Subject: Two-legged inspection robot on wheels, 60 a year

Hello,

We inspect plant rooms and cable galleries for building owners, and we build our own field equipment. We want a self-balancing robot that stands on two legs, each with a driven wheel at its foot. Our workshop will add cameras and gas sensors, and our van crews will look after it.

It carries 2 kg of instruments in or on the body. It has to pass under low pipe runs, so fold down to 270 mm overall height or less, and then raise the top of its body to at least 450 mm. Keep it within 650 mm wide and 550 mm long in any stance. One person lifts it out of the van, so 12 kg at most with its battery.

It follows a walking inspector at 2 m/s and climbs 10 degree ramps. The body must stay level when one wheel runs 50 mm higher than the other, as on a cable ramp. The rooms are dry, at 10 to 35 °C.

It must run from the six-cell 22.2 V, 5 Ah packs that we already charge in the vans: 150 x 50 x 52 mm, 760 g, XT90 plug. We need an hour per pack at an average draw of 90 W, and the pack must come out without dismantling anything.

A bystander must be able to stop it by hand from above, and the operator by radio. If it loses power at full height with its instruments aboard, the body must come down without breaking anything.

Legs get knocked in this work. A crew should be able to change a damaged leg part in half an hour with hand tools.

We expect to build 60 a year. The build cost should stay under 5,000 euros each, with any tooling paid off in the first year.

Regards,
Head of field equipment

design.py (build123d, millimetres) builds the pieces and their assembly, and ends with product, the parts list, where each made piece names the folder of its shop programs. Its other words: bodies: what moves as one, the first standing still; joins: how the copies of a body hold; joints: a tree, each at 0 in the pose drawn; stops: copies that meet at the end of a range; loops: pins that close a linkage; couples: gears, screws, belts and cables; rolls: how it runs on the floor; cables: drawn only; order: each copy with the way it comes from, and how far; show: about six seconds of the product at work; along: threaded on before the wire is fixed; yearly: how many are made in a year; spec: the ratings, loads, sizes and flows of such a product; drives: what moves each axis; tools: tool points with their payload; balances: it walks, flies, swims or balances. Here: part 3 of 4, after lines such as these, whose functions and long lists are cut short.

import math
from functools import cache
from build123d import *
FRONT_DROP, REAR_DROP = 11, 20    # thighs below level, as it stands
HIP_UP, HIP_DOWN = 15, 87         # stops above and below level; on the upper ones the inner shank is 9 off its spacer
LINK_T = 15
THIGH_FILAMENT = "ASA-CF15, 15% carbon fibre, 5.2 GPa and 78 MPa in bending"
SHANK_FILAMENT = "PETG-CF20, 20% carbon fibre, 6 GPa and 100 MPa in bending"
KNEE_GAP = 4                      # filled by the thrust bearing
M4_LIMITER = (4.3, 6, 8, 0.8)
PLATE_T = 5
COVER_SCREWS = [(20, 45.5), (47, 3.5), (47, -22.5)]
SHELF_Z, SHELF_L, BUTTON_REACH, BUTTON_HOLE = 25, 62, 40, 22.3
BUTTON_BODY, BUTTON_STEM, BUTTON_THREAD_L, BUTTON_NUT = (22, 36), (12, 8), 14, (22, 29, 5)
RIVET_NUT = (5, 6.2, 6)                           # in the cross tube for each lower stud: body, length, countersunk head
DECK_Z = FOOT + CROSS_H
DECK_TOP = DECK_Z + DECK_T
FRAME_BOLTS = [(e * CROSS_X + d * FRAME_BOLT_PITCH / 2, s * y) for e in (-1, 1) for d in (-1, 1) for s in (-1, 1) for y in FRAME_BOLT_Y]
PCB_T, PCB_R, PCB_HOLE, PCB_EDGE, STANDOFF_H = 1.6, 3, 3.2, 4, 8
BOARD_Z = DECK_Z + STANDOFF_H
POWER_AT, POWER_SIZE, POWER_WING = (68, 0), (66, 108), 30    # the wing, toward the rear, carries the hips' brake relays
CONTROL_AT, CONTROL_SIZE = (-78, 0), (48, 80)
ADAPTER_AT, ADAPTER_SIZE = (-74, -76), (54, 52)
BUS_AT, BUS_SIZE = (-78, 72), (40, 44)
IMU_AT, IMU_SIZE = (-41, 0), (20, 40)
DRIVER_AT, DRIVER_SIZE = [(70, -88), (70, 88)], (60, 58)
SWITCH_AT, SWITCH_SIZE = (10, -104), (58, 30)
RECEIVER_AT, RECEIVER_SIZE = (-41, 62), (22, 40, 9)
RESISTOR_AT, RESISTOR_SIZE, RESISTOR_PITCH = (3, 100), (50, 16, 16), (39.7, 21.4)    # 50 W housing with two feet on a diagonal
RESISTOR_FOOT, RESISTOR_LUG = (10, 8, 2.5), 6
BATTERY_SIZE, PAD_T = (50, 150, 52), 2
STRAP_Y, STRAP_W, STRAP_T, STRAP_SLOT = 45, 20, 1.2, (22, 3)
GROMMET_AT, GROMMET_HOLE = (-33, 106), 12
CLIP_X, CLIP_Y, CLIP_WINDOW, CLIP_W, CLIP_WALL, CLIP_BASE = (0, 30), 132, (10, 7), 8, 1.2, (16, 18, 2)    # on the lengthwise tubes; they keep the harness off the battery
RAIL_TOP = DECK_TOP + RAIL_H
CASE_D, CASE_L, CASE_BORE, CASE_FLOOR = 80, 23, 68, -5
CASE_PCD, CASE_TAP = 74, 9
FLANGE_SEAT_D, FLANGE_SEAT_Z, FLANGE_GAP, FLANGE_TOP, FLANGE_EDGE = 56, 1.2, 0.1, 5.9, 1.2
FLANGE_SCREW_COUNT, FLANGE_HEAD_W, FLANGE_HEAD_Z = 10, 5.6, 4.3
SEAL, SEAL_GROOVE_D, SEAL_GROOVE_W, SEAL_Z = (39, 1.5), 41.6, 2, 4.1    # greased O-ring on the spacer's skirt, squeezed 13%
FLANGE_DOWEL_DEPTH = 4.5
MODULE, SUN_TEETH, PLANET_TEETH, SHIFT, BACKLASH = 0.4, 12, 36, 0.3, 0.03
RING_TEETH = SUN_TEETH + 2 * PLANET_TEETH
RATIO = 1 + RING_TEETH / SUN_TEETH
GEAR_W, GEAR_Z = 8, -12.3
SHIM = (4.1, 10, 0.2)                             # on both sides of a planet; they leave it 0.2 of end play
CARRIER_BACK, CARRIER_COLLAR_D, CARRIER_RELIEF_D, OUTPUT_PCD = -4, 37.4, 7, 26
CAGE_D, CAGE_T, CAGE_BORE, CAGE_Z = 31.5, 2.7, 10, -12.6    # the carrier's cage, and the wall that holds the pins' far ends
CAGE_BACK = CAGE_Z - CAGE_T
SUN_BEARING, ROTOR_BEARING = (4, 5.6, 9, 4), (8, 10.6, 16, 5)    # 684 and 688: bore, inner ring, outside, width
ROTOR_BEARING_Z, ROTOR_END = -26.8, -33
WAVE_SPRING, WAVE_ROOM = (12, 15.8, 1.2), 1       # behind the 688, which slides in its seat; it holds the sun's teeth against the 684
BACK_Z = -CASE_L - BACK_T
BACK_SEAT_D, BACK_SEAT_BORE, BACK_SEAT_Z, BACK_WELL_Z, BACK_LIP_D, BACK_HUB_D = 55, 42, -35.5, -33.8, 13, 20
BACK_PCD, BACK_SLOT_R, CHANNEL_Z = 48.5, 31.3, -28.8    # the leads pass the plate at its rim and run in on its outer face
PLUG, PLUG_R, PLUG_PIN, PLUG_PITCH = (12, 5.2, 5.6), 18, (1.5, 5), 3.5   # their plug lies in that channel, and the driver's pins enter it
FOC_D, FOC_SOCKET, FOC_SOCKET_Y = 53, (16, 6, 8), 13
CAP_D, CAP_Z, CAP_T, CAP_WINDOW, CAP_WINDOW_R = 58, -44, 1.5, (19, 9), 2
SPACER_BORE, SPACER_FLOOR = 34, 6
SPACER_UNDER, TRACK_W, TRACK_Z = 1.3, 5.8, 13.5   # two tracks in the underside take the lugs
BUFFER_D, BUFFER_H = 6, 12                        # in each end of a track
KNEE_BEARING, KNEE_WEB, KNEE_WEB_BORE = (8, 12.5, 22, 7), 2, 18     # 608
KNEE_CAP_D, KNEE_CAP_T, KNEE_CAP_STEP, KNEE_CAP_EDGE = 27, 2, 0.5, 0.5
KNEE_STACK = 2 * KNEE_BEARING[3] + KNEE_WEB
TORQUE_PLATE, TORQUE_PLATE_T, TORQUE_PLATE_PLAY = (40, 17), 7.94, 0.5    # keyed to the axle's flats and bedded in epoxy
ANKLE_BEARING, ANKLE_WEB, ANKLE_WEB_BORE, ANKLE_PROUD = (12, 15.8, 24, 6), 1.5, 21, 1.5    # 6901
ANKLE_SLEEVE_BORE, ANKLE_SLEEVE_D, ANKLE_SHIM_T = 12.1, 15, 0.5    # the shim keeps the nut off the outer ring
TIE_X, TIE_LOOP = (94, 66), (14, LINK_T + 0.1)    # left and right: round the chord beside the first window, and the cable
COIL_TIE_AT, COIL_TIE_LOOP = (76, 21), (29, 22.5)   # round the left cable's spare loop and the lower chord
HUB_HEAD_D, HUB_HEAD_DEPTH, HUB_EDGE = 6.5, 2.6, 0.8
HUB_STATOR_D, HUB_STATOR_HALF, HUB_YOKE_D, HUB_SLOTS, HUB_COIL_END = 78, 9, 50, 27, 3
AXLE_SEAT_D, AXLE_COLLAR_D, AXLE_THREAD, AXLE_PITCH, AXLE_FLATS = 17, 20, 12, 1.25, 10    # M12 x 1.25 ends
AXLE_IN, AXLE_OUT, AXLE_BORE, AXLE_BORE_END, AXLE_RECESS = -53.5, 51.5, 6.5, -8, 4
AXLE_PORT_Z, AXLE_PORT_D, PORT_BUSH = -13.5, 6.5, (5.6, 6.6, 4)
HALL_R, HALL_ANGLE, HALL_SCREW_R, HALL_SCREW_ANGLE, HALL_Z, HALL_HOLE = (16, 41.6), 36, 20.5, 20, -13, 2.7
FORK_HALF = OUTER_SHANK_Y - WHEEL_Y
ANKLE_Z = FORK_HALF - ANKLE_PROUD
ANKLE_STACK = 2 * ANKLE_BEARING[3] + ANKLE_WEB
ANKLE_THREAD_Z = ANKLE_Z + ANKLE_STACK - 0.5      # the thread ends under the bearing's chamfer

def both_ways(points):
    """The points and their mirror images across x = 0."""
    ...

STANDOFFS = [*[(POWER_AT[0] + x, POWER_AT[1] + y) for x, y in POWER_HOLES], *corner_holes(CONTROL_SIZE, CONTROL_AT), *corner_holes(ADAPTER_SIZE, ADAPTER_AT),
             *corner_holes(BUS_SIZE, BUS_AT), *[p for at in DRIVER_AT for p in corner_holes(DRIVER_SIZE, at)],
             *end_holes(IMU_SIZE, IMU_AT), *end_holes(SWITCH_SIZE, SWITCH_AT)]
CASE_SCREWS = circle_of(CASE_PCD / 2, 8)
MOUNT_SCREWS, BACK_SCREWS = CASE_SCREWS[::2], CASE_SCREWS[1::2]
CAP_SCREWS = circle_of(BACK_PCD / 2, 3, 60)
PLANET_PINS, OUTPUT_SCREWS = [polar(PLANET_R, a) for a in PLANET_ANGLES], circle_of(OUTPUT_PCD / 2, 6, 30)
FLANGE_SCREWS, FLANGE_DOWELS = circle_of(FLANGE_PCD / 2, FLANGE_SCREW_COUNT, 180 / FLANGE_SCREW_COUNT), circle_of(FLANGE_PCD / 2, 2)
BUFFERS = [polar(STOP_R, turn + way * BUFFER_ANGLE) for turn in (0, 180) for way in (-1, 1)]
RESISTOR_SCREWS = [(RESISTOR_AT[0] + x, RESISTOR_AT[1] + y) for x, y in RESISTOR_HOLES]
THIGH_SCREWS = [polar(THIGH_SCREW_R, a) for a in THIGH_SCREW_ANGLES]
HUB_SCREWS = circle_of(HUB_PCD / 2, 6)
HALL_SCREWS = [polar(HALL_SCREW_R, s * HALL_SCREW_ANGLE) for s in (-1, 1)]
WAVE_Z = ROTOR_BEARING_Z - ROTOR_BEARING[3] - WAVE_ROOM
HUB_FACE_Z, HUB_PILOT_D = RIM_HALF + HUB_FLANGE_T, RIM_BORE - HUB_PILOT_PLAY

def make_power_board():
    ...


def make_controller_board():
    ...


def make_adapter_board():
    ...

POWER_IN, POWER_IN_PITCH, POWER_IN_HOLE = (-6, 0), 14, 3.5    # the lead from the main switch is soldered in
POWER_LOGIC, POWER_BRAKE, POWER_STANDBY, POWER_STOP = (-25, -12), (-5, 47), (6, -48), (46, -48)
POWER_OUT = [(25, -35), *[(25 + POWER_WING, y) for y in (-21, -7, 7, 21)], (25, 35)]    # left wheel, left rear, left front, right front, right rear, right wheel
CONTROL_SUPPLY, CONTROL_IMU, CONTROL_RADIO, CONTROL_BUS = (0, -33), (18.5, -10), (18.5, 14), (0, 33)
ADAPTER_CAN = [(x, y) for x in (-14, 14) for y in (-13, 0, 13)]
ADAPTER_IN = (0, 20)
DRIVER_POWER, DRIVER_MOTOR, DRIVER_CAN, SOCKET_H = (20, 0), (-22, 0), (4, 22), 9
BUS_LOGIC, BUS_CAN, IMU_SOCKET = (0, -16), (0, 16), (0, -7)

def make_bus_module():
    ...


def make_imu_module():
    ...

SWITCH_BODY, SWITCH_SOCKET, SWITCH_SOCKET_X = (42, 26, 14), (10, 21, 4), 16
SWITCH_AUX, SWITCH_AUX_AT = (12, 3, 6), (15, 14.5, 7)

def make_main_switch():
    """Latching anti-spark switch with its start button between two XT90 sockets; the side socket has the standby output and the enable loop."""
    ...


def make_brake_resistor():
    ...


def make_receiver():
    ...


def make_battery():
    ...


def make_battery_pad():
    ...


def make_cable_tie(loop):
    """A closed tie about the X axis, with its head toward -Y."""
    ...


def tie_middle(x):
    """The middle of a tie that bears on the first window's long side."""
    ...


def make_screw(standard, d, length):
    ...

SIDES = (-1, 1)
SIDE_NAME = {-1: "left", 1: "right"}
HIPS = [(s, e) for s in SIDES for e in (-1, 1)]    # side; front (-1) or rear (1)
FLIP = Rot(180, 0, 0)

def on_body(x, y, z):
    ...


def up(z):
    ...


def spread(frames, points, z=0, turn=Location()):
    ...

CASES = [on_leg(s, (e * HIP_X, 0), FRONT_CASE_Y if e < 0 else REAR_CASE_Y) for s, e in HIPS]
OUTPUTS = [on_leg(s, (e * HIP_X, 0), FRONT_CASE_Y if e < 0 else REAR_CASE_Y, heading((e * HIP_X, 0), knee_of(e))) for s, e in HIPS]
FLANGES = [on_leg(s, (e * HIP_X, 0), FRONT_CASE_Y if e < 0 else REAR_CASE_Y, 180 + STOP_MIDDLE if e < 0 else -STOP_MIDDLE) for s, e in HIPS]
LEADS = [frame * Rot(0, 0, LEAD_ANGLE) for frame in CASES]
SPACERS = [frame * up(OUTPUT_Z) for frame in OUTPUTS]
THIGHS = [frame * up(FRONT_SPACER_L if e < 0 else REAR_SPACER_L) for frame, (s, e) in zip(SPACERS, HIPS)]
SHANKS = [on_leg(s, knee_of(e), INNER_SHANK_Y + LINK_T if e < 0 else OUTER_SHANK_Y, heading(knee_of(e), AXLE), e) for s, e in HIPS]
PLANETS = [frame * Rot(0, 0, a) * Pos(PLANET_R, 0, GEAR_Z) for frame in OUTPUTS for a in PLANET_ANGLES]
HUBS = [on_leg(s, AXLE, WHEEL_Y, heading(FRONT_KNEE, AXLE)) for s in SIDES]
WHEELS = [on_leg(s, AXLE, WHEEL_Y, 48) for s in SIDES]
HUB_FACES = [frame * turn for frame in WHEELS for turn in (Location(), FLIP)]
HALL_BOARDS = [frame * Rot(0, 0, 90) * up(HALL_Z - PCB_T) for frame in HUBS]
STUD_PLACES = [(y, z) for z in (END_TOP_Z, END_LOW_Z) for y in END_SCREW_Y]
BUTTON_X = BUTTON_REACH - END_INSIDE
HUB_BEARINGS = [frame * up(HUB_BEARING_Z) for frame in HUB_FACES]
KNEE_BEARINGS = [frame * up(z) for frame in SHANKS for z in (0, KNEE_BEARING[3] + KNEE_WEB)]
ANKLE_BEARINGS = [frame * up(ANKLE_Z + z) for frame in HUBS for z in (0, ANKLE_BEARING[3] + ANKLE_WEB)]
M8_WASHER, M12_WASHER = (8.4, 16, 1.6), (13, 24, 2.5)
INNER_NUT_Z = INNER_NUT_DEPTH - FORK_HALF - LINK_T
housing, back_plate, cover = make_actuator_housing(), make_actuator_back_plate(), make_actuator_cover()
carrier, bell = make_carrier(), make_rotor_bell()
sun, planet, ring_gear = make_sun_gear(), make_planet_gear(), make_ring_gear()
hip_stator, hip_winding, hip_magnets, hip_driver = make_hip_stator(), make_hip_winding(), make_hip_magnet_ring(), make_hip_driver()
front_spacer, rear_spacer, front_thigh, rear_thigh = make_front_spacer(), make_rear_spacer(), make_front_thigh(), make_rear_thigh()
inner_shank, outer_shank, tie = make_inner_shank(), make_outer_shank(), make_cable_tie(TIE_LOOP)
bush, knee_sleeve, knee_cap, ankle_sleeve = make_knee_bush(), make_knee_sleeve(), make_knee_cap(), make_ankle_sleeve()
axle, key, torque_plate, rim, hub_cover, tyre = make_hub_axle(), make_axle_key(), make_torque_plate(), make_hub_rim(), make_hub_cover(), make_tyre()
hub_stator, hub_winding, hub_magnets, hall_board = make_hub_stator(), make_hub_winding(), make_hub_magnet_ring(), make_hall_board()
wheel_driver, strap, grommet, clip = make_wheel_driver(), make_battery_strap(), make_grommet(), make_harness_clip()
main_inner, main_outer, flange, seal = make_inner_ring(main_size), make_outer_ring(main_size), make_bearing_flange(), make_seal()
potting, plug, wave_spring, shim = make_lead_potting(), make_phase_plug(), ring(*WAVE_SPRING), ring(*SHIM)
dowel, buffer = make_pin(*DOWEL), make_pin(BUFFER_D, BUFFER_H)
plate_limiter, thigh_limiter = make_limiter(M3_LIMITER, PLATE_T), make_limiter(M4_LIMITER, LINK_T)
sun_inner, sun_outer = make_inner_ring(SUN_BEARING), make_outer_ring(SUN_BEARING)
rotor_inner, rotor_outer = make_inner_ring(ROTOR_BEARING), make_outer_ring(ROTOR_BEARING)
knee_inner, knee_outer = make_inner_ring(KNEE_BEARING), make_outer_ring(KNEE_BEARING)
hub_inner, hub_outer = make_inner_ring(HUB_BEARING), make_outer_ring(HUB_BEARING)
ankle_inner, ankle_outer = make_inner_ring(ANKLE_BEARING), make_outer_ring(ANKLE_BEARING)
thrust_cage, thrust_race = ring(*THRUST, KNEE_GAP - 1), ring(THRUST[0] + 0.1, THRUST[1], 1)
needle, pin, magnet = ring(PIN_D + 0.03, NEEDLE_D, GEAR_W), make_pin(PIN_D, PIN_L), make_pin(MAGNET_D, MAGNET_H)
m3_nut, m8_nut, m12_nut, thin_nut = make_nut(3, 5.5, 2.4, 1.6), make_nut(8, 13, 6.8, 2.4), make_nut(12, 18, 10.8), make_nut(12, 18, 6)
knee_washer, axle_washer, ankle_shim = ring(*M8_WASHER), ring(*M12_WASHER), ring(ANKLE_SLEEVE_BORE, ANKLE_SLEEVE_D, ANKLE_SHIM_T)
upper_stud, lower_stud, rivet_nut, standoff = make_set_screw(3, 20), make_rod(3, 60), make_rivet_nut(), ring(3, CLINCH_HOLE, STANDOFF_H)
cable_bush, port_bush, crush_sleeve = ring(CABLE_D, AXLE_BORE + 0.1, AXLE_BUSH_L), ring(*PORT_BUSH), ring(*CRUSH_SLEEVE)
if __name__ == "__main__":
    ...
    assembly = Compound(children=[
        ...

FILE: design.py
        *[place * up(SEAL_Z) * seal for place in FLANGES],  # Output seal
        *[place * dowel for place in spread(CASES, FLANGE_DOWELS, FLANGE_SEAT_Z - FLANGE_DOWEL_DEPTH)],  # Flange dowel
        *[place * make_screw("ISO7380", 2.5, 8) for place in spread(CASES, FLANGE_SCREWS, FLANGE_HEAD_Z)],  # Flange screw, thread lock
        *[place * pin for place in spread(OUTPUTS, PLANET_PINS, CAGE_BACK)],  # Planet pin
        *[place * shim for frame in OUTPUTS for z in (CARRIER_BACK - SHIM[2], CAGE_Z) for place in spread([frame], PLANET_PINS, z)],  # Planet shim
        *[place * Rot(0, 0, 180 / PLANET_TEETH) * planet for place in PLANETS],  # Planet gear
        *[place * needle for place in PLANETS],  # Needle bearing
        *[place * up(CARRIER_BACK) * sun_inner for place in CASES],  # Sun bearing inner ring
        *[place * up(CARRIER_BACK) * sun_outer for place in CASES],  # Sun bearing outer ring
        *[place * sun for place in OUTPUTS],  # Sun gear
        *[place * bell for place in CASES],  # Rotor bell
        *[place * hip_magnets for place in CASES],  # Hip rotor magnet ring
        *[place * up(ROTOR_END) * magnet for place in CASES],  # Encoder magnet
        *[place * up(ROTOR_BEARING_Z - ROTOR_BEARING[3]) * rotor_inner for place in CASES],  # Rotor bearing inner ring
        *[place * up(ROTOR_BEARING_Z - ROTOR_BEARING[3]) * rotor_outer for place in CASES],  # Rotor bearing outer ring
        *[place * back_plate for place in CASES],  # Actuator back plate
        *[place * up(WAVE_Z + WAVE_ROOM - WAVE_SPRING[2]) * wave_spring for place in CASES],  # Wave spring
        *[place * potting for place in LEADS],  # Lead potting
        *[place * Pos(PLUG_R, 0, CHANNEL_Z) * plug for place in LEADS],  # Phase plug
        *[place * make_screw("ISO4762", 3, 10) for place in spread(CASES, BACK_SCREWS, BACK_Z, FLIP)],  # Back plate screw, thread lock
        *[place * up(BACK_SEAT_Z) * hip_driver for place in CASES],  # Hip driver and encoder
        *[place * cover for place in CASES],  # Actuator cover
        *[place * make_screw("ISO4762", 2.5, 14) for place in spread(CASES, CAP_SCREWS, CAP_Z, FLIP)],  # Actuator cover screw, thread lock
        *[place * make_screw("ISO4762", 3, 12) for place in spread(CASES[::2], CASE_SCREWS, PLATE_T)],  # Front mounting screw, thread lock
        *[place * make_screw("ISO4762", 3, 16) for place in spread(CASES[1::2], MOUNT_SCREWS, BACK_Z - PLATE_T, FLIP)],  # Rear mounting screw, thread lock

        *[place * front_spacer for place in SPACERS[::2]],  # Front spacer
        *[place * rear_spacer for place in SPACERS[1::2]],  # Rear spacer
        *[place * buffer for place in spread(SPACERS, BUFFERS, TRACK_Z - BUFFER_H)],  # Stop buffer
        *[place * make_screw("ISO4762", 4, 14) for place in spread(SPACERS, OUTPUT_SCREWS, SPACER_FLOOR)],  # Spacer screw, thread lock
        *[place * front_thigh for place in THIGHS[::2]],  # Front thigh
        *[place * rear_thigh for place in THIGHS[1::2]],  # Rear thigh
        *[place * thigh_limiter for place in spread(THIGHS, THIGH_SCREWS, LINK_T)],  # Thigh limiter
        *[place * make_screw("ISO4762", 4, 25) for place in spread(THIGHS, THIGH_SCREWS, LINK_T + M4_LIMITER[3])],  # Thigh screw, nylon patch
        *[place * inner_shank for place in SHANKS[::2]],  # Inner shank
        *[place * outer_shank for place in SHANKS[1::2]],  # Outer shank
        *[place * bush for place in SHANKS],  # Knee bush
        *[place * up(-KNEE_GAP) * thrust_cage for place in SHANKS],  # Thrust bearing cage
        *[place * up(-1) * thrust_race for place in SHANKS],  # Thrust bearing race
        *[place * knee_inner for place in KNEE_BEARINGS],  # Knee bearing inner ring
        *[place * knee_outer for place in KNEE_BEARINGS],  # Knee bearing outer ring
        *[place * up(KNEE_BEARING[3]) * knee_sleeve for place in SHANKS],  # Knee sleeve
        *[place * up(KNEE_STACK) * knee_cap for place in SHANKS],  # Knee cap
        *[place * up(KNEE_STACK + KNEE_CAP_STEP + KNEE_CAP_T) * make_screw("ISO4762", 8, 50) for place in SHANKS],  # Knee bolt
        *[place * up(-KNEE_GAP - LINK_T) * FLIP * knee_washer for place in SHANKS],  # Knee washer
        *[place * up(-KNEE_GAP - LINK_T - M8_WASHER[2]) * FLIP * m8_nut for place in SHANKS],  # Knee lock nut
        *[place * Pos(x, tie_middle(x), LINK_T - TIE_LOOP[1] / 2) * tie for place, x in zip(SHANKS[::2], TIE_X)],  # Cable tie
        SHANKS[0] * Pos(*COIL_TIE_AT, LINK_T - COIL_TIE_LOOP[1] / 2) * Rot(0, 0, 180) * make_cable_tie(COIL_TIE_LOOP),  # Loop tie

        *[place * axle for place in HUBS],  # Hub axle
        *[place * key for place in HUBS],  # Axle key
        *[place * up(AXLE_IN) * cable_bush for place in HUBS],  # Cable bush
        *[place * Pos(0, AXLE_SEAT_D / 2, AXLE_PORT_Z) * Rot(90, 0, 0) * port_bush for place in HUBS],  # Port bush
        *[place * hub_stator for place in HUBS],  # Hub stator
        *[place * up(-HUB_STATOR_HALF) * hub_winding for place in HUBS],  # Hub winding
        *[place * hall_board for place in HALL_BOARDS],  # Hall sensor board
        *[place * make_screw("ISO7380", 2.5, 6) for place in spread(HALL_BOARDS, HALL_SCREWS, 0, FLIP)],  # Hall board screw, thread lock
        *[place * rim for place in WHEELS],  # Hub rim
        *[place * hub_magnets for place in WHEELS],  # Hub rotor magnet ring
        *[place * tyre for place in WHEELS],  # Tyre
        *[place * hub_cover for place in HUB_FACES],  # Hub cover
        *[place * make_screw("ISO7045", 3, 8) for place in spread(HUB_FACES, HUB_SCREWS, HUB_FACE_Z - HUB_HEAD_DEPTH)],  # Hub screw, thread lock
        *[place * hub_inner for place in HUB_BEARINGS],  # Hub bearing inner ring
        *[place * hub_outer for place in HUB_BEARINGS],  # Hub bearing outer ring
        *[place * up(-FORK_HALF - TORQUE_PLATE_T) * torque_plate for place in HUBS],  # Torque plate
        *[place * up(INNER_NUT_Z) * FLIP * axle_washer for place in HUBS],  # Axle washer
        *[place * ankle_inner for place in ANKLE_BEARINGS],  # Ankle bearing inner ring
        *[place * ankle_outer for place in ANKLE_BEARINGS],  # Ankle bearing outer ring
        *[place * up(ANKLE_BEARING[3]) * ankle_sleeve for place in ANKLE_BEARINGS[::2]],  # Ankle sleeve
        *[place * up(ANKLE_Z + ANKLE_STACK) * ankle_shim for place in HUBS],  # Ankle shim

        *[place * up(INNER_NUT_Z - M12_WASHER[2]) * FLIP * m12_nut for place in HUBS],  # Axle nut, thread lock
        *[place * up(ANKLE_Z + ANKLE_STACK + ANKLE_SHIM_T) * thin_nut for place in HUBS],  # Ankle nut, thread lock

        *[on_body(x, y, DECK_Z) * standoff for x, y in STANDOFFS],  # Standoff
        *[on_body(x, y, BOARD_Z + PCB_T) * make_screw("ISO7045", 3, 8) for x, y in STANDOFFS],  # Board screw, nylon patch
        on_body(*POWER_AT, BOARD_Z) * make_power_board(),  # Power board
        on_body(*CONTROL_AT, BOARD_Z) * make_controller_board(),  # Controller board
        on_body(*ADAPTER_AT, BOARD_Z) * make_adapter_board(),  # Adapter board
        on_body(*BUS_AT, BOARD_Z) * make_bus_module(),  # Bus module
        on_body(*IMU_AT, BOARD_Z) * make_imu_module(),  # IMU module
        *[on_body(*at, BOARD_Z) * wheel_driver for at in DRIVER_AT],  # Wheel driver
        on_body(*SWITCH_AT, BOARD_Z) * make_main_switch(),  # Main switch
        on_body(*RECEIVER_AT, DECK_TOP) * make_receiver(),  # Radio receiver
        on_body(*RESISTOR_AT, DECK_TOP) * make_brake_resistor(),  # Brake resistor
        *[on_body(x, y, DECK_TOP + RESISTOR_FOOT[2]) * make_screw("ISO4762", 3, 10) for x, y in RESISTOR_SCREWS],  # Resistor screw
        *[on_body(x, y, DECK_Z) * FLIP * m3_nut for x, y in RESISTOR_SCREWS],  # Resistor lock nut
        on_body(0, 0, DECK_TOP) * make_battery_pad(),  # Battery pad
        on_body(0, 0, DECK_TOP + PAD_T) * make_battery(),  # Battery
        *[on_body(0, s * STRAP_Y, DECK_Z) * strap for s in SIDES],  # Battery strap
        *[on_body(GROMMET_AT[0], s * GROMMET_AT[1], DECK_Z) * grommet for s in SIDES],  # Grommet
        *[on_body(x, s * CLIP_Y, RAIL_TOP) * clip for s in SIDES for x in CLIP_X],  # Harness clip
    ])


# ================================================================ product
def copies(name, count, unit=0):
    """The copies of a piece that belong to one unit (a hip, a hub, an end of the body), count to each."""
    return [f"{name}-{unit * count + i + 1}" for i in range(count)]


def one(name, unit=0):
    return f"{name}-{unit + 1}"


def made(name, material, finish, **more):
    return {name: {"folder": name.lower().replace(" ", "_"), "material": material, "finish": finish, **more}}


def bought(names, what, finish=None, **more):
    return {name: {"bought": what, **({"finish": finish} if finish else {}), **more} for name in ([names] if isinstance(names, str) else names)}


def rings(name):
    return [f"{name} inner ring", f"{name} outer ring"]


def tapped(d, pitch, points, z0, z1):
    return [{"male": False, "d": d, "pitch": pitch, "from": [x, y, z0], "to": [x, y, z1]} for x, y in points]


def put(names, way, travel, **more):
    return {"put": [names] if isinstance(names, str) else list(names), "from": list(way), "travel": travel, **more}


def point(frame, x=0, y=0, z=0):
    return [round(v, 2) for v in (frame * Pos(x, y, z)).position]


def direction(frame, x, y, z):
    return [round(v, 4) for v in ((frame * Pos(x, y, z)).position - frame.position).normalized()]


ALU, BARE, BLACK, PRINT, BRIGHT = "aluminium 6061-T6", "aluminium", "#1b1c1f anodised", "#28292c plastic", "zinc steel"
# Each motor is one bought set, drawn as stator, winding and magnet ring. The hip's gears give 95%.
HIP_MOTOR = "frameless brushless motor 6015, wound stator and 28-pole rotor, 24 V, 0.93 N m rated, 2 N m peak, 0.095 ohm and 0.09 mH between leads"
HUB_MOTOR = "frameless brushless motor 78 x 18, wound stator and 30-pole rotor, 24 V, 3 N m rated, 7 N m peak at 25 A"
STOP_BUTTON = "emergency stop button, 40 mm mushroom head, twist to release, one NC contact 30 V 3 A, with M22 nut"
PIECES = {
    **made("Side plate", "phenolic laminate", "#17181b plastic"),
    **{k: v for n in ("End plate", "End cover") for k, v in made(n, "PETG", PRINT).items()},
    **{k: v for n in ("Inner shank", "Outer shank") for k, v in made(n, "PETG", PRINT, filament=SHANK_FILAMENT).items()},
    **{k: v for n in ("Front thigh", "Rear thigh") for k, v in made(n, "ASA", PRINT, filament=THIGH_FILAMENT).items()},    # they sit on the warm spacers
    **{k: v for n in ("Post", "Cross tube", "Lengthwise tube") for k, v in made(n, "aluminium 6063-T6", BARE).items()},
    **{k: v for n in ("Corner block", "Front spacer", "Rear spacer", "Hub rim") for k, v in made(n, ALU, BARE).items()},
    **{k: v for n in ("Actuator housing", "Actuator back plate", "Actuator cover", "Hub cover") for k, v in made(n, ALU, BLACK).items()},
    **{k: v for n in ("Carrier", "Rotor bell") for k, v in made(n, "aluminium 7075-T6", BARE).items()},
    **{k: v for n in ("Sun gear", "Planet gear") for k, v in made(n, "case-hardening steel 16MnCr5", "steel").items()},
    **{k: v for n in ("Knee bush", "Knee sleeve", "Knee cap", "Ankle sleeve") for k, v in made(n, "stainless steel 303", "stainless steel").items()},
    **{k: v for n in ("Power board", "Controller board", "Adapter board", "Hall sensor board") for k, v in made(n, "FR4", "green plastic").items()},
    **made("Deck", "aluminium 5052-H32", BARE),
    **made("Stop bracket", "aluminium 5052-H32", BLACK),
    **made("Instrument tray", "aluminium 5052-H32", BLACK),
    **made("Bearing flange", "aluminium 7075-T6", BLACK),
    **made("Ring gear", "alloy steel 42CrMo4", "steel"),
    **made("Hub axle", "alloy steel 42CrMo4", "zinc steel"),
    **made("Torque plate", "steel C45", "zinc steel"),

    **bought("Frame screw", "ISO4762 M3x30", BRIGHT),
    **bought(["Frame lock nut", "Post lock nut", "Cover lock nut", "Resistor lock nut", "Tray lock nut"], "ISO10511 M3"),
    **bought("Crush sleeve", "round aluminium spacer 3.2 x 5 x 17.5", BARE, material="aluminium", grams=0.5),
    **bought("Rivet nut", "blind rivet nut M3, small countersunk head, knurled", BRIGHT, material="steel", grams=0.7, threads=tapped(3, 0.5, [(0, 0)], 0, -RIVET_NUT[1])),
    **bought(["Stud limiter", "Cover limiter", "Splice limiter"], "headed compression limiter for M3, knurled, 3.3 x 5 x 5", "blackened steel", material="steel", grams=0.5),
    **bought("Thigh limiter", "headed compression limiter for M4, 4.3 x 6 x 15", "blackened steel", material="steel", grams=1.8),
    **bought(["Block pin", "Flange dowel"], "ISO2338 3x8"),
    **bought("Standoff", f"STANDOFF M3x{STANDOFF_H}"),
    **bought(["Side screw, thread lock", "Front mounting screw, thread lock"], "ISO4762 M3x12", BRIGHT),
    **bought("Low side screw, thread lock", "ISO7380 M3x12", "blackened steel"),
    **bought("Upper stud, nylon patch", "ISO4026 M3x20", BRIGHT),
    **bought("Lower stud, thread lock", "ROD M3x60"),    # set with a stud driver, and cured before its nut goes on
    **bought("Cover screw", "ISO4762 M3x20", BRIGHT),
    **bought("Tray screw", "ISO4762 M3x12", BRIGHT),
    **bought("Rear mounting screw, thread lock", "ISO4762 M3x16", BRIGHT),
    **bought(["Back plate screw, thread lock", "Resistor screw"], "ISO4762 M3x10"),
    **bought("Flange screw, thread lock", "ISO7380 M2.5x8", "blackened steel"),
    **bought("Hall board screw, thread lock", "ISO7380 M2.5x6"),
    **bought("Actuator cover screw, thread lock", "ISO4762 M2.5x14"),
    **bought("Spacer screw, thread lock", "ISO4762 M4x14", BRIGHT),
    **bought("Thigh screw, nylon patch", "ISO4762 M4x25", BRIGHT),
    **bought("Hub screw, thread lock", "ISO7045 M3x8", "blackened steel"),
    **bought("Board screw, nylon patch", "ISO7045 M3x8", BRIGHT),
    **bought("Knee bolt", "ISO4762 M8x50", BRIGHT),
    **bought("Knee washer", "ISO7089 M8"),
    **bought("Knee lock nut", "ISO7040 M8"),
    **bought("Axle washer", "ISO7089 M12"),
    **bought("Axle nut, thread lock", "ISO4032 M12x1.25"),
    **bought("Ankle nut, thread lock", "ISO4035 M12x1.25"),
    **bought("Output seal", "ORING 39x1.5"),
    **bought(rings("Sun bearing"), "BEARING 684"),
    **bought(rings("Rotor bearing"), "BEARING 688"),
    **bought(rings("Knee bearing"), "BEARING 608"),
    **bought(rings("Ankle bearing"), "BEARING 6901"),
    **bought("Ankle shim", "hardened shim washer 12 x 15 x 0.5", "steel", material="spring steel", grams=0.2),
    **bought(rings("Hub bearing"), "BEARING 6002"),
    **bought(rings("Output bearing"), "crossed roller bearing CRBT355, 35 x 46 x 5", "steel", material="steel", grams=11),
    **bought(["Thrust bearing cage", "Thrust bearing race"], "needle thrust bearing AXK1528 with two AS1528 washers", "steel", material="steel", grams=5),    # the cage is drawn as one with its first washer
    **bought("Needle bearing", "drawn cup needle bearing HK0408", "steel", material="steel", grams=1.6),
    **bought("Planet pin", "needle roller DIN 5402 4 x 23.8, hardened and ground to -0.002/-0.004, 60 HRC", "steel", material="steel", grams=2.3),
    **bought("Planet shim", "hardened shim washer 4 x 10 x 0.2", "steel", material="spring steel", grams=0.1),
    # drawn flat, and 0.2 into its seat for its preload
    **bought("Wave spring", "bearing preload wave washer 12 x 15.8, 15 N at 1 mm", "steel", material="spring steel", grams=0.2, flexible=True),
    **bought("Stop buffer", "polyurethane buffer 6 x 12, 90 Shore A", "black rubber", material="polyurethane rubber", grams=0.4),
    **bought("Lead potting", "epoxy potting resin, 150 C", "black plastic", material="epoxy resin", grams=0.5),
    **bought("Phase plug", "keyed three-pole side-entry plug, 3.5 mm pitch, 35 A peak", "white plastic", material="PA6", grams=1),
    **bought("Axle key", "parallel key DIN 6885 A 5 x 5 x 14", "steel", material="steel", grams=2.5),
    **bought("Encoder magnet", "MAGNET 6x2.5"),
    **bought("Hip stator", HIP_MOTOR, "steel", material="steel", grams=75),
    **bought("Hip winding", HIP_MOTOR, "copper", material="copper", grams=56),
    **bought("Hip rotor magnet ring", HIP_MOTOR, "steel", material="steel", grams=74),
    **bought("Hip driver and encoder", "field-oriented motor driver board 24 V 35 A peak with 14-bit magnetic encoder, temperature sensor and CAN", "green plastic", material="FR4", grams=18),
    **bought("Hub stator", HUB_MOTOR, "steel", material="steel", grams=290,
             threads=tapped(2.5, 0.45, [(-y, x) for x, y in HALL_SCREWS], HALL_Z, HALL_Z + 7)),
    **bought("Hub winding", HUB_MOTOR, "copper", material="copper", grams=190),
    **bought("Hub rotor magnet ring", HUB_MOTOR, "steel", material="steel", grams=180),
    **bought("Tyre", "solid tyre 5.5 x 1.75 inch, diamond tread", "black rubber", material="rubber", grams=250),
    **bought("Wheel driver", "brushless motor driver board 24 V 25 A with Hall inputs, CAN and green status lamp", "green plastic", material="FR4", grams=62),
    **bought("Bus module", "CAN and RS485 transceiver module, 3.3 V", "green plastic", material="FR4", grams=10),
    **bought("IMU module", "six-axis IMU sensor module with serial output, 5 V", "blue plastic", material="FR4", grams=6),
    **bought("Radio receiver", "2.4 GHz radio receiver with serial output and normally open stop contact 30 V 1 A, 5 V", "black plastic", material="ABS", grams=10),
    **bought("Main switch", "latching anti-spark main switch 60 V 100 A, 200 A peak, high side, with start button, enable loop, 3 A fused standby output and XT90 sockets", "black plastic", material="ABS", grams=45),
    **bought("Stop button head", STOP_BUTTON, "red plastic", material="PC", grams=8),
    **bought("Stop button", STOP_BUTTON, "black plastic", material="PC", grams=30,
             threads=[{"male": True, "d": BUTTON_BODY[0], "pitch": 1, "from": [0, 0, 0], "to": [0, 0, -BUTTON_THREAD_L]}]),
    **bought("Stop button nut", STOP_BUTTON, "black plastic", material="PA6", grams=2, threads=tapped(BUTTON_NUT[0], 1, [(0, 0)], 0, BUTTON_NUT[2])),
    **bought("Brake resistor", "aluminium-housed brake resistor 1.5 ohm 50 W with thermal fuse", "#b99a45 anodised", material="aluminium", grams=32),
    **bought("Battery", "lithium polymer battery 6S 22.2 V 5 Ah 30C with 150 A protection board, thermistor and XT90 lead", "#2b2d33 plastic", material="PVC", grams=760),
    **bought("Battery pad", "self-adhesive foam pad 2 mm", "black rubber", material="foam", grams=3),
    **bought("Battery strap", "hook-and-loop strap 20 mm", "black fabric", material="fabric", grams=4, flexible=True),
    **bought("Grommet", "split rubber strain-relief grommet for 5 mm cable, 12 mm hole, 2 mm sheet", "black rubber", material="rubber", grams=1),
    **bought("Harness clip", "self-adhesive nylon cable clip, 10 x 7 window", "black plastic", material="PA6", grams=1),
    **bought("Cable bush", "rubber cable bush 5 x 6.6 x 30", "black rubber", material="rubber", grams=0.5),
    **bought("Port bush", "silicone rubber bush 5.6 x 6.6 x 4", "white rubber", material="silicone", grams=0.1),
    **bought("Cable tie", "nylon cable tie 3.6 x 100", "white plastic", material="PA6", grams=0.5, flexible=True),
    **bought("Loop tie", "nylon cable tie 3.6 x 200", "white plastic", material="PA6", grams=1, flexible=True),
}
for name, threads in {
    "Actuator housing": [*tapped(3, 0.5, CASE_SCREWS, 0, -CASE_TAP), *tapped(3, 0.5, CASE_SCREWS, -CASE_L, CASE_TAP - CASE_L),
                         *tapped(2.5, 0.45, FLANGE_SCREWS, FLANGE_SEAT_Z, CASE_FLOOR)],
    "Hub axle": [{"male": True, "d": AXLE_THREAD, "pitch": AXLE_PITCH, "from": [0, 0, a], "to": [0, 0, b]}
                 for a, b in ((AXLE_OUT, ANKLE_THREAD_Z), (AXLE_IN, INNER_NUT_Z))],
}.items():
    PIECES[name]["threads"] = threads

# Tightening, N m: flange screws 0.3 (crosswise, in three rounds), other M2.5 0.5, M3 1.1, spacer screws 1.5, thigh screws 2.5,
# knee bolts 8, ankle nut 12, axle nut 25.
# Gears, needle bearings and the seal are greased before they are closed in; the rotor is lowered in on a guide, against its magnets' pull.
BODIES, JOINS, JOINTS, STOPS, LOOPS, COUPLES, DRIVES, ORDER = {"body": []}, [], [], [], [], [], [], []
HIP_RATED, HIP_PEAK, HIP_RPM = 7, 15, 420         # the case's cooling in still air sets the rated torque
WHEEL_RATED, WHEEL_PEAK, WHEEL_RPM = 3, 7, 600
X, Y, Z = (1, 0, 0), (0, 1, 0), (0, 0, 1)
BELOW = (0, 0, -1)


def hip_name(k):
    side, end = HIPS[k]
    return f"{SIDE_NAME[side]} {'front' if end < 0 else 'rear'}"


def shank_name(k):
    side, end = HIPS[k]
    return f"{SIDE_NAME[side]} {'inner' if end < 0 else 'outer'} shank"


def link(k, front, rear):
    return one(front if HIPS[k][1] < 0 else rear, k // 2)


def both_rings(name, unit):
    return [one(n, unit) for n in rings(name)]


# hips and knees
for k, (side, end) in enumerate(HIPS):
    hip, out, inward = hip_name(k), (0, side, 0), (0, -side, 0)
    thigh, shank, spacer_copy = link(k, "Front thigh", "Rear thigh"), link(k, "Inner shank", "Outer shank"), link(k, "Front spacer", "Rear spacer")
    pins, planets, needles = (copies(n, 3, k) for n in ("Planet pin", "Planet gear", "Needle bearing"))
    housing_copy, carrier_copy, bell_copy, flange_copy = (one(n, k) for n in ("Actuator housing", "Carrier", "Rotor bell", "Bearing flange"))
    shims, limiters, buffers, dowels = (copies(n, count, k) for n, count in (("Planet shim", 6), ("Thigh limiter", 6), ("Stop buffer", 4), ("Flange dowel", 2)))
    BODIES[f"{hip} thigh"] = [
        thigh, spacer_copy, *pins, *shims, *limiters, *buffers,
        *copies("Spacer screw, thread lock", 6, k), *copies("Thigh screw, nylon patch", 6, k), *copies("Knee bearing inner ring", 2, k),
        *(one(n, k) for n in ("Carrier", "Output bearing inner ring", "Sun bearing outer ring", "Knee bush", "Thrust bearing cage",
                              "Knee sleeve", "Knee cap", "Knee bolt", "Knee washer", "Knee lock nut"))]
    BODIES[f"{hip} rotor"] = [one(n, k) for n in ("Rotor bell", "Hip rotor magnet ring", "Sun gear", "Encoder magnet", "Sun bearing inner ring", "Rotor bearing inner ring")]
    BODIES[shank_name(k)] = [shank, one("Thrust bearing race", k), *copies("Knee bearing outer ring", 2, k)]
    # ring gear and sun go in on a straight knurl whose ridges aren't drawn, and the sun is bonded as well
    JOINS += [[one(a, k), one(b, k), how] for a, b, how in (
        ("Ring gear", "Actuator housing", "press"), ("Hip stator", "Actuator housing", "glue"), ("Lead potting", "Actuator housing", "glue"),
        ("Sun bearing outer ring", "Carrier", "press"), ("Sun gear", "Rotor bell", "press"), ("Hip rotor magnet ring", "Rotor bell", "glue"),
        ("Encoder magnet", "Rotor bell", "glue"), ("Rotor bearing inner ring", "Rotor bell", "press"))]
    JOINS += [[c, housing_copy, "press"] for c in dowels] + [[c, spacer_copy, "glue"] for c in buffers] + [[c, thigh, "glue"] for c in limiters]
    JOINS += [[p, carrier_copy, "press"] for p in pins] + [[n, p, "press"] for n, p in zip(needles, planets)]
    JOINS += [[one("Knee bush", k), thigh, "press"], *[[r, shank, "press"] for r in copies("Knee bearing outer ring", 2, k)]]
    # a positive hip angle lowers the thigh; the loop sets the knees
    # the encoder repeats every 45 degrees of thigh, so each hip finds its angle at power-up on its upper stop, where a robot at rest lies
    axis, drop = [0, end, 0], FRONT_DROP if end < 0 else REAR_DROP
    JOINTS += [{"name": f"{hip} hip", "type": "hinge", "on": "body", "moves": f"{hip} thigh", "at": point(CASES[k]), "axis": axis, "range": [-HIP_UP - drop, HIP_DOWN - drop]},
               {"name": f"{hip} rotor", "type": "hinge", "on": "body", "moves": f"{hip} rotor", "at": point(CASES[k], z=ROTOR_BEARING_Z), "axis": axis},
               {"name": f"{hip} knee", "type": "hinge", "on": f"{hip} thigh", "moves": shank_name(k), "at": point(SHANKS[k], z=LINK_T / 2), "axis": axis}]
    upper = side * end > 0    # which buffer of the first track the lug meets as the thigh rises
    STOPS += [{"joint": f"{hip} hip", "at": angle - drop, "between": [buffers[i], flange_copy]} for angle, i in ((-HIP_UP, upper), (HIP_DOWN, not upper))]
    COUPLES += [{"follows": f"{hip} rotor", "drive": f"{hip} hip", "ratio": RATIO, "between": [one("Sun gear", k), planets[0]], "planet": True}]
    for i in range(3):
        name = f"{hip} planet {i + 1}"
        BODIES[name] = [planets[i], needles[i]]
        JOINTS += [{"name": name, "type": "hinge", "on": f"{hip} thigh", "moves": name, "at": point(PLANETS[3 * k + i], z=GEAR_W / 2), "axis": axis}]
        COUPLES += [{"follows": name, "drive": f"{hip} hip", "ratio": -RING_TEETH / PLANET_TEETH, "between": [planets[i], one("Ring gear", k)], "planet": True}]
    DRIVES += [{"joint": f"{hip} hip", "by": [one("Hip stator", k), one("Hip rotor magnet ring", k)], "rated": HIP_RATED, "peak": HIP_PEAK, "speed": 6 * HIP_RPM}]
    ORDER += [{"group": f"{hip} planet {i + 1}", "steps": [{"put": [planets[i]]}, put(needles[i], out, 10)]} for i in range(3)]
    sideways = [direction(frame, *X) for frame in PLANETS[3 * k:3 * k + 3]]    # shims, stuck on with grease, and planets slide into the carrier's windows
    ORDER += [
        {"group": f"{hip} carrier", "steps": [
            {"put": [carrier_copy]}, put(both_rings("Sun bearing", k), inward, 17),
            *[step for i, way in enumerate(sideways) for step in (put(shims[i::3], way, 15), put(f"@{hip} planet {i + 1}", way, 18), put(pins[i], inward, 26))],
            put(both_rings("Output bearing", k), out, 15)]},
        {"group": f"{hip} rotor", "steps": [
            {"put": [bell_copy]}, put(one("Sun gear", k), out, 12), put(one("Hip rotor magnet ring", k), out, 5), put(one("Encoder magnet", k), inward, 5),
            put(both_rings("Rotor bearing", k), inward, 8)]},
        {"group": f"{hip} flange", "steps": [{"put": [flange_copy]}, put(one("Output seal", k), inward, 5)]},
        {"group": f"{hip} back plate", "steps": [{"put": [one("Actuator back plate", k)]}, put(one("Wave spring", k), out, 8)]},
        {"group": f"{hip} actuator", "steps": [
            {"put": [housing_copy]}, put(one("Ring gear", k), out, 18), put(dowels, out, 8), put([one("Hip stator", k), one("Hip winding", k)], inward, 25),
            {"put": [one("Lead potting", k)], "in_place": "poured"}, put(f"@{hip} carrier", out, 22), put(f"@{hip} flange", out, 10),
            put(copies("Flange screw, thread lock", FLANGE_SCREW_COUNT, k), out, 23), put(f"@{hip} rotor", inward, 30), put(f"@{hip} back plate", inward, 10),
            put(copies("Back plate screw, thread lock", 4, k), inward, 12), put(one("Phase plug", k), inward, 8), put(one("Hip driver and encoder", k), inward, 7),
            put(one("Actuator cover", k), inward, 16), put(copies("Actuator cover screw, thread lock", 3, k), inward, 16)]},
        {"group": f"{hip} spacer", "steps": [{"put": [spacer_copy]}, put(buffers, inward, 18)]}]
    away, toward = (0, side * end, 0), (0, -side * end, 0)    # along the knee bolt: toward its head, toward its nut
    ORDER += [
        {"group": f"{hip} thigh", "steps": [{"put": [thigh]}, put(one("Knee bush", k), away, 17), put(limiters, out, 17)]},
        {"group": shank_name(k), "steps": [
            {"put": [shank]}, put(both_rings("Knee bearing", 2 * k), toward, 9), put(one("Knee sleeve", k), away, 10), put(both_rings("Knee bearing", 2 * k + 1), away, 9),
            *([put(one("Torque plate", k // 2), toward, 5)] if end < 0 else
              [put(both_rings("Ankle bearing", k - 1), toward, 7), put(one("Ankle sleeve", k // 2), away, 13), put(both_rings("Ankle bearing", k), away, 12)])]}]

# hub motors
for h, side in enumerate(SIDES):
    name, out, inward = SIDE_NAME[side], (0, side, 0), (0, -side, 0)
    inner, outer, axle_copy = shank_name(2 * h), shank_name(2 * h + 1), one("Hub axle", h)
    BODIES[inner] += [*(one(n, h) for n in ("Hub axle", "Axle key", "Cable bush", "Port bush", "Hub stator", "Hub winding", "Hall sensor board", "Torque plate",
                                            "Axle washer", "Axle nut, thread lock", "Ankle sleeve", "Ankle shim", "Ankle nut, thread lock", "Cable tie")),
                      *(c for n in ("Hall board screw, thread lock", "Hub bearing inner ring", "Ankle bearing inner ring") for c in copies(n, 2, h))]
    BODIES[outer] += copies("Ankle bearing outer ring", 2, h)
    BODIES[f"{name} wheel"] = [*(one(n, h) for n in ("Tyre", "Hub rim", "Hub rotor magnet ring")), *copies("Hub cover", 2, h),
                               *copies("Hub bearing outer ring", 2, h), *copies("Hub screw, thread lock", 12, h)]
    JOINS += [[one("Hub stator", h), axle_copy, "press"], [one("Axle key", h), axle_copy, "press"], [one("Hub rotor magnet ring", h), one("Hub rim", h), "glue"],
              [one("Tyre", h), one("Hub rim", h), "glue"], [one("Cable bush", h), axle_copy, "press"], [one("Port bush", h), axle_copy, "press"],
              [one("Torque plate", h), one("Inner shank", h), "glue"], [one("Cable tie", h), one("Inner shank", h), "tie"]]
    for i in (2 * h, 2 * h + 1):
        JOINS += [[one("Hub bearing outer ring", i), one("Hub cover", i), "press"], [one("Hub bearing inner ring", i), axle_copy, "press"],
                  [one("Ankle bearing outer ring", i), one("Outer shank", h), "press"]]
    JOINTS += [{"name": f"{name} wheel", "type": "hinge", "on": inner, "moves": f"{name} wheel", "at": point(HUBS[h]), "axis": list(Y)}]
    LOOPS += [{"between": [outer, inner], "at": point(HUBS[h], z=ANKLE_Z + ANKLE_STACK / 2), "axis": list(Y)}]
    DRIVES += [{"joint": f"{name} wheel", "by": [one("Hub stator", h), one("Hub rotor magnet ring", h)], "rated": WHEEL_RATED, "peak": WHEEL_PEAK, "speed": 6 * WHEEL_RPM}]
    ORDER += [{"group": f"{name} hub cover {i + 1}", "steps": [{"put": [one("Hub cover", 2 * h + i)]}, put(both_rings("Hub bearing", 2 * h + i), way, 16)]}
              for i, way in enumerate((inward, out))]
    ORDER += [
        {"group": f"{name} stator", "steps": [
            {"put": [axle_copy]}, put([one("Axle key", h), one("Port bush", h)], direction(HUBS[h], *Y), 6), put([one("Hub stator", h), one("Hub winding", h)], inward, 68),
            put(one("Cable bush", h), inward, 32), put(one("Hall sensor board", h), inward, 4), put(copies("Hall board screw, thread lock", 2, h), inward, 8)]},
        {"group": f"{name} hub motor", "steps": [
            {"put": [one("Hub rim", h)]}, put(one("Hub rotor magnet ring", h), inward, 27), put(one("Tyre", h), out, 38), put(f"@{name} hub cover 1", out, 12),
            put(copies("Hub screw, thread lock", 6, 2 * h), out, 12), put(f"@{name} stator", inward, 76), put(f"@{name} hub cover 2", inward, 42),
            put(copies("Hub screw, thread lock", 6, 2 * h + 1), inward, 12)]}]

BODIES[shank_name(0)] += ["Loop tie-1"]
JOINS += [["Loop tie-1", "Inner shank-1", "tie"]]

# body; the standoffs are self-clinching, pad, receiver and clips are on adhesive tape
JOINS += [[c, "Deck-1", "press"] for c in copies("Standoff", len(STANDOFFS))]
JOINS += [[c, one("Cross tube", e), "crimp"] for e in (0, 1) for c in copies("Rivet nut", 4, e)]
JOINS += [[c, one("Corner block", i), "press"] for i, c in enumerate(copies("Block pin", 8))]
JOINS += [[c, one("Lengthwise tube", h), "glue"] for h in (0, 1) for c in copies("Harness clip", 2, h)]
JOINS += [["Stop button head-1", "Stop button-1", "press"]]
JOINS += [["Battery pad-1", "Deck-1", "glue"], ["Radio receiver-1", "Deck-1", "glue"], *[[c, "Battery-1", "tie"] for c in copies("Battery strap", 2)],
          *[[c, "Deck-1", "snap"] for c in copies("Grommet", 2)]]
ORDER += [{"group": "deck", "steps": [{"put": ["Deck-1"]}, put(copies("Standoff", len(STANDOFFS)), BELOW, 10), put(copies("Grommet", 2), Z, 6)]}]
ORDER += [{"group": f"cross tube {i + 1}", "steps": [
    {"put": [one("Cross tube", i)]}, put(copies("Rivet nut", 4, i), (end, 0, 0), 8), put(copies("Crush sleeve", 8, i), Z, 20)]} for i, end in enumerate(SIDES)]
ORDER += [{"group": f"{hip_name(k)} post", "steps": [
    {"put": [one("Post", k)]}, put(one("Corner block", 2 * k), BELOW, 33), put(one("Block pin", 2 * k), (-end, 0, 0), 10),
    put(one("Corner block", 2 * k + 1), Z, 33), put(one("Block pin", 2 * k + 1), (-end, 0, 0), 10)]} for k, (side, end) in enumerate(HIPS)]
for h, side in enumerate(SIDES):
    name, out, inward = SIDE_NAME[side], (0, side, 0), (0, -side, 0)
    ORDER += [{"group": f"{name} side", "steps": [
        {"put": [one("Side plate", h)]}, put(f"@{name} front actuator", inward, 20), put(copies("Front mounting screw, thread lock", 8, h), out, 14),
        put(f"@{name} rear actuator", out, 23), put(copies("Rear mounting screw, thread lock", 4, h), inward, 18),
        put([f"@{name} front post"], inward, 5), put([f"@{name} rear post"], inward, 5),
        put(copies("Side screw, thread lock", 4, h) + copies("Low side screw, thread lock", 4, h), out, 14)]}]
ORDER += [{"group": "stop button", "steps": [{"put": ["Stop bracket-1"]}, put(["Stop button-1", "Stop button head-1"], Z, 40), put("Stop button nut-1", BELOW, 55)]}]
for i, end in enumerate(SIDES):
    outward, inward, cover_limiters = (end, 0, 0), (-end, 0, 0), copies("Cover limiter", 6, i)
    JOINS += [[c, one("End cover", i), "press"] for c in cover_limiters]
    ORDER += [{"group": f"end cover {i + 1}", "steps": [{"put": [one("End cover", i)]}, put(cover_limiters, outward, 7)]}]
    for plate, hand in zip(copies("End plate", 2, i), (1, -1)):
        studs = [c for c, (y, z) in zip(copies("Stud limiter", 8, i), STUD_PLACES) if hand * end * y > 0]
        splices = [c for c, (y, z) in zip(copies("Splice limiter", 6, i), both_ways(COVER_SCREWS)) if hand * end * y > 0]
        JOINS += [[c, plate, "press"] for c in studs + splices]
        ORDER += [{"group": plate.lower(), "steps": [{"put": [plate]}, put(studs, outward, 7), put(splices, inward, 7)]}]
    ORDER += [{"group": f"end {i + 1}", "steps": [
        {"put": [f"@end cover {i + 1}"]}, *[put(f"@{c.lower()}", inward, 6) for c in copies("End plate", 2, i)], put(copies("Cover screw", 6, i), outward, 22),
        *([put("@stop button", inward, 11)] if end < 0 else []), put(copies("Cover lock nut", 6, i), inward, 11)]}]
ORDER += [
    {"put": ["@deck"]}, put(["@cross tube 1"], BELOW, 10), put(["@cross tube 2"], BELOW, 10), put(copies("Lengthwise tube", 2), Z, 10),
    put(copies("Frame screw", len(FRAME_BOLTS)), Z, 42), put(copies("Frame lock nut", len(FRAME_BOLTS)), BELOW, 12),
    put(["Power board-1", "Controller board-1", "Adapter board-1", "Bus module-1", "IMU module-1", *copies("Wheel driver", 2), "Main switch-1",
         "Radio receiver-1", "Brake resistor-1", "Battery pad-1", *copies("Harness clip", 4)], Z, 12),
    put(copies("Resistor screw", 2), Z, 24), put(copies("Resistor lock nut", 2), BELOW, 8),
    put(copies("Board screw, nylon patch", len(STANDOFFS)), Z, 8),
    *[put(f"@{SIDE_NAME[s]} side", (0, s, 0), 50) for s in SIDES]]
for i, end in enumerate(SIDES):
    ORDER += [put(copies("Lower stud, thread lock", 4, i), (end, 0, 0), 50), put(copies("Upper stud, nylon patch", 4, i), (end, 0, 0), 10),
              put(f"@end {i + 1}", (end, 0, 0), 16 if end > 0 else 70), put(copies("Post lock nut", 8, i), (end, 0, 0), 10)]
ORDER += [put(copies("Instrument tray", 4), Z, 20)]
for h, side in enumerate(SIDES):
    ORDER += [put(copies("Tray screw", 4, h), (0, side, 0), 14), put(copies("Tray lock nut", 4, h), (0, -side, 0), 90)]    # from between the trays, on a long socket
for h, side in enumerate(SIDES):
    name, out, inward = SIDE_NAME[side], (0, side, 0), (0, -side, 0)
    front, rear = 2 * h, 2 * h + 1
    for k in (front, rear):
        ORDER += [put(f"@{hip_name(k)} spacer", out, 18), put(copies("Spacer screw, thread lock", 6, k), out, 52),
                  put(f"@{hip_name(k)} thigh", out, 6), put(copies("Thigh screw, nylon patch", 6, k), out, 27),
                  put([one("Thrust bearing cage", k), one("Thrust bearing race", k)], inward if k == front else out, 6)]
        away, toward = (inward, out) if k == front else (out, inward)
        ORDER += [put(f"@{shank_name(k)}", away, 4 if k == front else 24), put(one("Knee cap", k), away, 4), put(one("Knee bolt", k), away, 52),
                  put(one("Knee washer", k), toward, 14), put(one("Knee lock nut", k), toward, 12)]
        if k == front:
            ORDER += [put(f"@{name} hub motor", out, 24), put(one("Axle washer", h), inward, 15), put(one("Axle nut, thread lock", h), inward, 13)]
    ORDER += [put(one("Ankle shim", h), out, 12), put(one("Ankle nut, thread lock", h), out, 11), {"put": [one("Cable tie", h)], "in_place": "tied"}]
ORDER += [{"put": ["Loop tie-1"], "in_place": "tied"}, put("Battery-1", Z, 110), {"put": copies("Battery strap", 2), "in_place": "tied"}]


def lead(d, finish, *stations):
    """A cable through stations (body, frame, point, direction); without a direction it runs on smoothly."""
    spots = [Vector(point(frame, *at)) for _, frame, at, *_ in stations]
    through = []
    for i, (body, frame, at, *way) in enumerate(stations):
        run = Vector(direction(frame, *way[0])) if way else (spots[i] - spots[i - 1]).normalized() + (spots[i + 1] - spots[i]).normalized()
        through.append([body, point(frame, *at), [round(v, 3) for v in run.normalized()]])
    return {"d": d, "finish": finish, "through": through}


def inside(*at, way=None):
    return ("body", on_body(0, 0, 0), at, *([way] if way else []))


def socket(board, at, way, shift=(0, 0), height=SOCKET_H):
    """The mouth of an upright socket on a board."""
    return inside(board[0] + at[0] + shift[0], board[1] + at[1] + shift[1], BOARD_Z + PCB_T + height, way=way)


def hip_socket(k, x):
    """The mouth of the socket in the back of an actuator."""
    return "body", CASES[k], (x, FOC_SOCKET_Y, BACK_SEAT_Z - PCB_T - FOC_SOCKET[2]), Z


def clipped(side, lane, way):
    """Through both clips of one side, toward the front (-1) or the rear (1); six lanes, three abreast."""
    y, z = side * (CLIP_Y + LANE * (lane % 3 - 1)), RAIL_TOP + CLIP_BASE[2] + CLIP_WINDOW[1] / 2 + LANE * (lane // 3 - 0.5)
    return [inside(x, y, z, way=(way, 0, 0)) for x in (CLIP_X[0] - CLIP_W, CLIP_X[1] + CLIP_W)[::way]]


def over(*points):
    return [inside(*p) for p in points]


# Rails
#   22.2 V (25.2 full): battery (150 A, then its protection opens) > main switch > power board; 10 AWG, XT90. The drives take 79 A at their
#     rated torques and speeds, and at most 142 A for a second if all peak together. Each has its own 20 A fuse and XT30 socket;
#     a hip's driver limits its draw from the rail to 15 A, and to 23 A for a second
#   22.2 V standby, 1 A: battery > the main switch's standby output, ahead of its contacts > fuse and logic switch on the power board > converter and stop chain
#   5 V, 1 A: converter on the power board, fed from the standby rail and from the drives' rail, each by a fuse and a diode > controller, IMU and receiver
#   3.3 V, 0.3 A: regulator on the controller > its processor and the bus module
# Loads
#   four hip motors (14 A rated, 32 A peak): each on its own 35 A driver inside the actuator, by three leads and a plug; the encoder is on that board,
#     and so is the sensor by which it cuts back its current above 70 C; 16 AWG pair and CAN, XT30 (2+2)
#   two hub motors (11 A rated, 25 A peak) and their Hall sensors: each on a 25 A wheel driver, by one sheathed cable through the hollow axle; the drivers by a 16 AWG pair and CAN
#   that cable has 3 x 1 mm2 and five Hall wires, and ends in bullets and a small plug that pass the axle's nut and the deck's hole
#   brake resistor: chopper on the power board, on at 26.8 V and off at 26.1 V, 18 A; it works with the battery cut off; 16 AWG pair, XT30
#   stop chain, 75 mA: standby rail > stop button > the receiver's stop contact > four brake relays and an optocoupler in the main switch's enable loop.
#     The receiver's contact is closed only while it is powered and hears "run", so button, radio, a blown fuse or a loose plug each cut all drives
#   four brake relays, 16 A: at rest each takes its hip off the rail and shorts its supply, so the motor brakes through the driver's diodes. A stop or a
#     lost battery at full height lets the body down at 10 A, onto the buffers with 2 J and 15 N m a hip at most (4 J and 21 N m with the payload)
#   to start: logic switch on, radio to "run", then the main switch's button; the controller and the radio stay alive through a stop
#   IMU and radio receiver: serial inputs of the controller; CAN: controller > bus module > adapter board > six drivers
#   on loss of radio, a fall or a low battery the controller lowers the body onto the hips' stops before it lets the drives go
#   there are no holding brakes and no fans
# Leads between front and rear go through the clips on the lengthwise tubes, and none crosses the battery's way out
# Signal wires that run together are drawn as one lead, and plugs are left out
RED, DARK, WHITE = "red rubber", "black rubber", "white rubber"
XT30_H, XH_H, XT90_PITCH, LANE = 10.7, 7, 11, 3
SWITCH_H = SWITCH_BODY[2] + SWITCH_SOCKET[2] - PCB_T
CABLES = []
for colour, s in ((RED, -1), (DARK, 1)):
    CABLES += [
        lead(5, colour, inside(SWITCH_AT[0] - SWITCH_SOCKET_X, -BATTERY_SIZE[1] / 2, -6 - 3 * s, way=(0, -1, 0)),
             socket(SWITCH_AT, (-SWITCH_SOCKET_X, s * XT90_PITCH / 2), BELOW, height=SWITCH_H)),
        lead(5, colour, socket(SWITCH_AT, (SWITCH_SOCKET_X, -s * XT90_PITCH / 2), Z, height=SWITCH_H), inside(43 - 3 * s, -54, 2 + 3 * s),
             socket(POWER_AT, POWER_IN, BELOW, (0, s * POWER_IN_PITCH / 2), 0))]
    for h, side in enumerate(SIDES):
        wheel, rear, front = (POWER_OUT[i if side < 0 else -1 - i] for i in range(3))
        shift, apart = (0, 2.5 * s), 1.6 * s
        CABLES += [
            lead(2.6, colour, socket(POWER_AT, wheel, Z, shift, XT30_H), inside(91 + apart, side * 61, -9), socket(DRIVER_AT[h], DRIVER_POWER, BELOW, shift)),
            lead(2.6, colour, socket(POWER_AT, rear, Z, shift, XT30_H), *over((121 + apart, side * 32, -14), (62 + 2.5 * s, side * 116, 4 - 8 * side)),
                 hip_socket(2 * h + 1, 2.5 * s - 3)),
            lead(2.6, colour, socket(POWER_AT, front, Z, shift, XT30_H), *over((121 + apart, side * 42, 6), (105 + apart, side * (110 + apart), -21)),
                 *clipped(side, 4 + (s > 0), -1), *over(*[(x + apart, side * y, z + apart) for x, y, z in (((-26, 125, -25), (-40, 100, -6)), ((-25, 131, -31), (-45, 100, -22)))[h]]),
                 hip_socket(2 * h, 2.5 * s - 3))]
LUG_X, LUG_Z, BUTTON_FOOT = RESISTOR_SIZE[0] / 2 + RESISTOR_LUG, DECK_TOP + RESISTOR_SIZE[2] / 2, SHELF_Z - BUTTON_BODY[1]

CABLES += [
    lead(2.6, RED, socket(POWER_AT, POWER_BRAKE, Z, (2.5, 0), XT30_H), inside(54, 66, -16), inside(42, 100, -26, way=(0, 0.3, -1)),
         inside(RESISTOR_AT[0] + LUG_X - 1, RESISTOR_AT[1], LUG_Z + 1.5, way=(-0.6, 0, -1))),
    lead(2.6, DARK, socket(POWER_AT, POWER_BRAKE, Z, (-2.5, 0), XT30_H), *over((44, 72, -17), (18, 85, -22), (-18, 92, -24)),
         inside(RESISTOR_AT[0] - LUG_X + 1, RESISTOR_AT[1], LUG_Z + 1.5, way=BELOW)),
    lead(2.4, WHITE, inside(SWITCH_AT[0] + SWITCH_AUX_AT[0], SWITCH_AT[1] + SWITCH_AUX_AT[1] + SWITCH_AUX[1] / 2, BOARD_Z + SWITCH_AUX_AT[2], way=Y),
         *over((35, -72, -34), (60, -54, -22)), socket(POWER_AT, POWER_STANDBY, BELOW, height=XH_H)),
    lead(2, WHITE, socket(POWER_AT, POWER_STOP, Z, height=XH_H), *over((110, -72, -20), (84, -124, -33)), *clipped(-1, 1, -1),
         *over((-50, -116, -34), (-100, -94, -24), (-106, -24, -25)), inside(BUTTON_X, -4, BUTTON_FOOT, way=Z)),
    lead(2, WHITE, inside(BUTTON_X, 4, BUTTON_FOOT, way=BELOW), *over((-94, 10, -27), (-50, 23, -33)),
         inside(RECEIVER_AT[0] + 5, RECEIVER_AT[1] - RECEIVER_SIZE[1] / 2, DECK_TOP + 5, way=Y)),
    lead(2.4, WHITE, socket(POWER_AT, POWER_LOGIC, Z, height=XH_H), *over((46, -34, -14), (56, -108, -18)), *clipped(-1, 3, -1),
         *over((-32, -113, -24), (-50, -60, -14)), socket(CONTROL_AT, CONTROL_SUPPLY, BELOW, height=XH_H)),
    lead(2, WHITE, socket(CONTROL_AT, CONTROL_IMU, Z, height=XH_H), inside(-50, -8.5, -25), socket(IMU_AT, IMU_SOCKET, BELOW)),
    lead(2, WHITE, socket(CONTROL_AT, CONTROL_BUS, Z, height=XH_H), inside(-78, 44.5, -23), socket(BUS_AT, BUS_LOGIC, BELOW)),
    lead(2, WHITE, socket(CONTROL_AT, CONTROL_RADIO, Z, height=XH_H), inside(-53, 32, -18),
         inside(RECEIVER_AT[0] - 5, RECEIVER_AT[1] - 10, DECK_TOP + RECEIVER_SIZE[2], way=BELOW)),
    lead(2, WHITE, socket(BUS_AT, BUS_CAN, Z), *over((-84, 55, -8), (-82, -25, -8)), socket(ADAPTER_AT, ADAPTER_IN, BELOW, height=XH_H))]
for at, between, last in zip(ADAPTER_CAN, (    # front hips, right and left rear hip, left and right wheel
        over((-80, -92, -15), (-60, -101, 15)), over((-84, -45, 2), (-60, 76, 0)),
        [*over((-76, -40, -2), (-54, 70, -15), (-42, 107, -30)), *clipped(1, 2, 1), *over((52, 138, -35), (61, 135, -19))],
        [*over((-50, -101, -25), (-33, -124, -34)), *clipped(-1, 2, 1), *over((54, -137, -34), (53, -129, 3))],
        [*over((-47, -100, -27), (-35, -114, -31)), *clipped(-1, 0, 1), *over((64, -112, -22), (72, -80, -18))],
        [*over((-58, -42, -8), (-45, 71, -11), (-37, 107, -33)), *clipped(1, 0, 1), *over((64, 120, -24))]),
        (hip_socket(0, 5), hip_socket(2, 5), hip_socket(3, 5), hip_socket(1, 5), *(socket(at, DRIVER_CAN, BELOW) for at in DRIVER_AT))):
    CABLES += [lead(1.8, WHITE, socket(ADAPTER_AT, at, Z, height=XH_H), *between, last)]
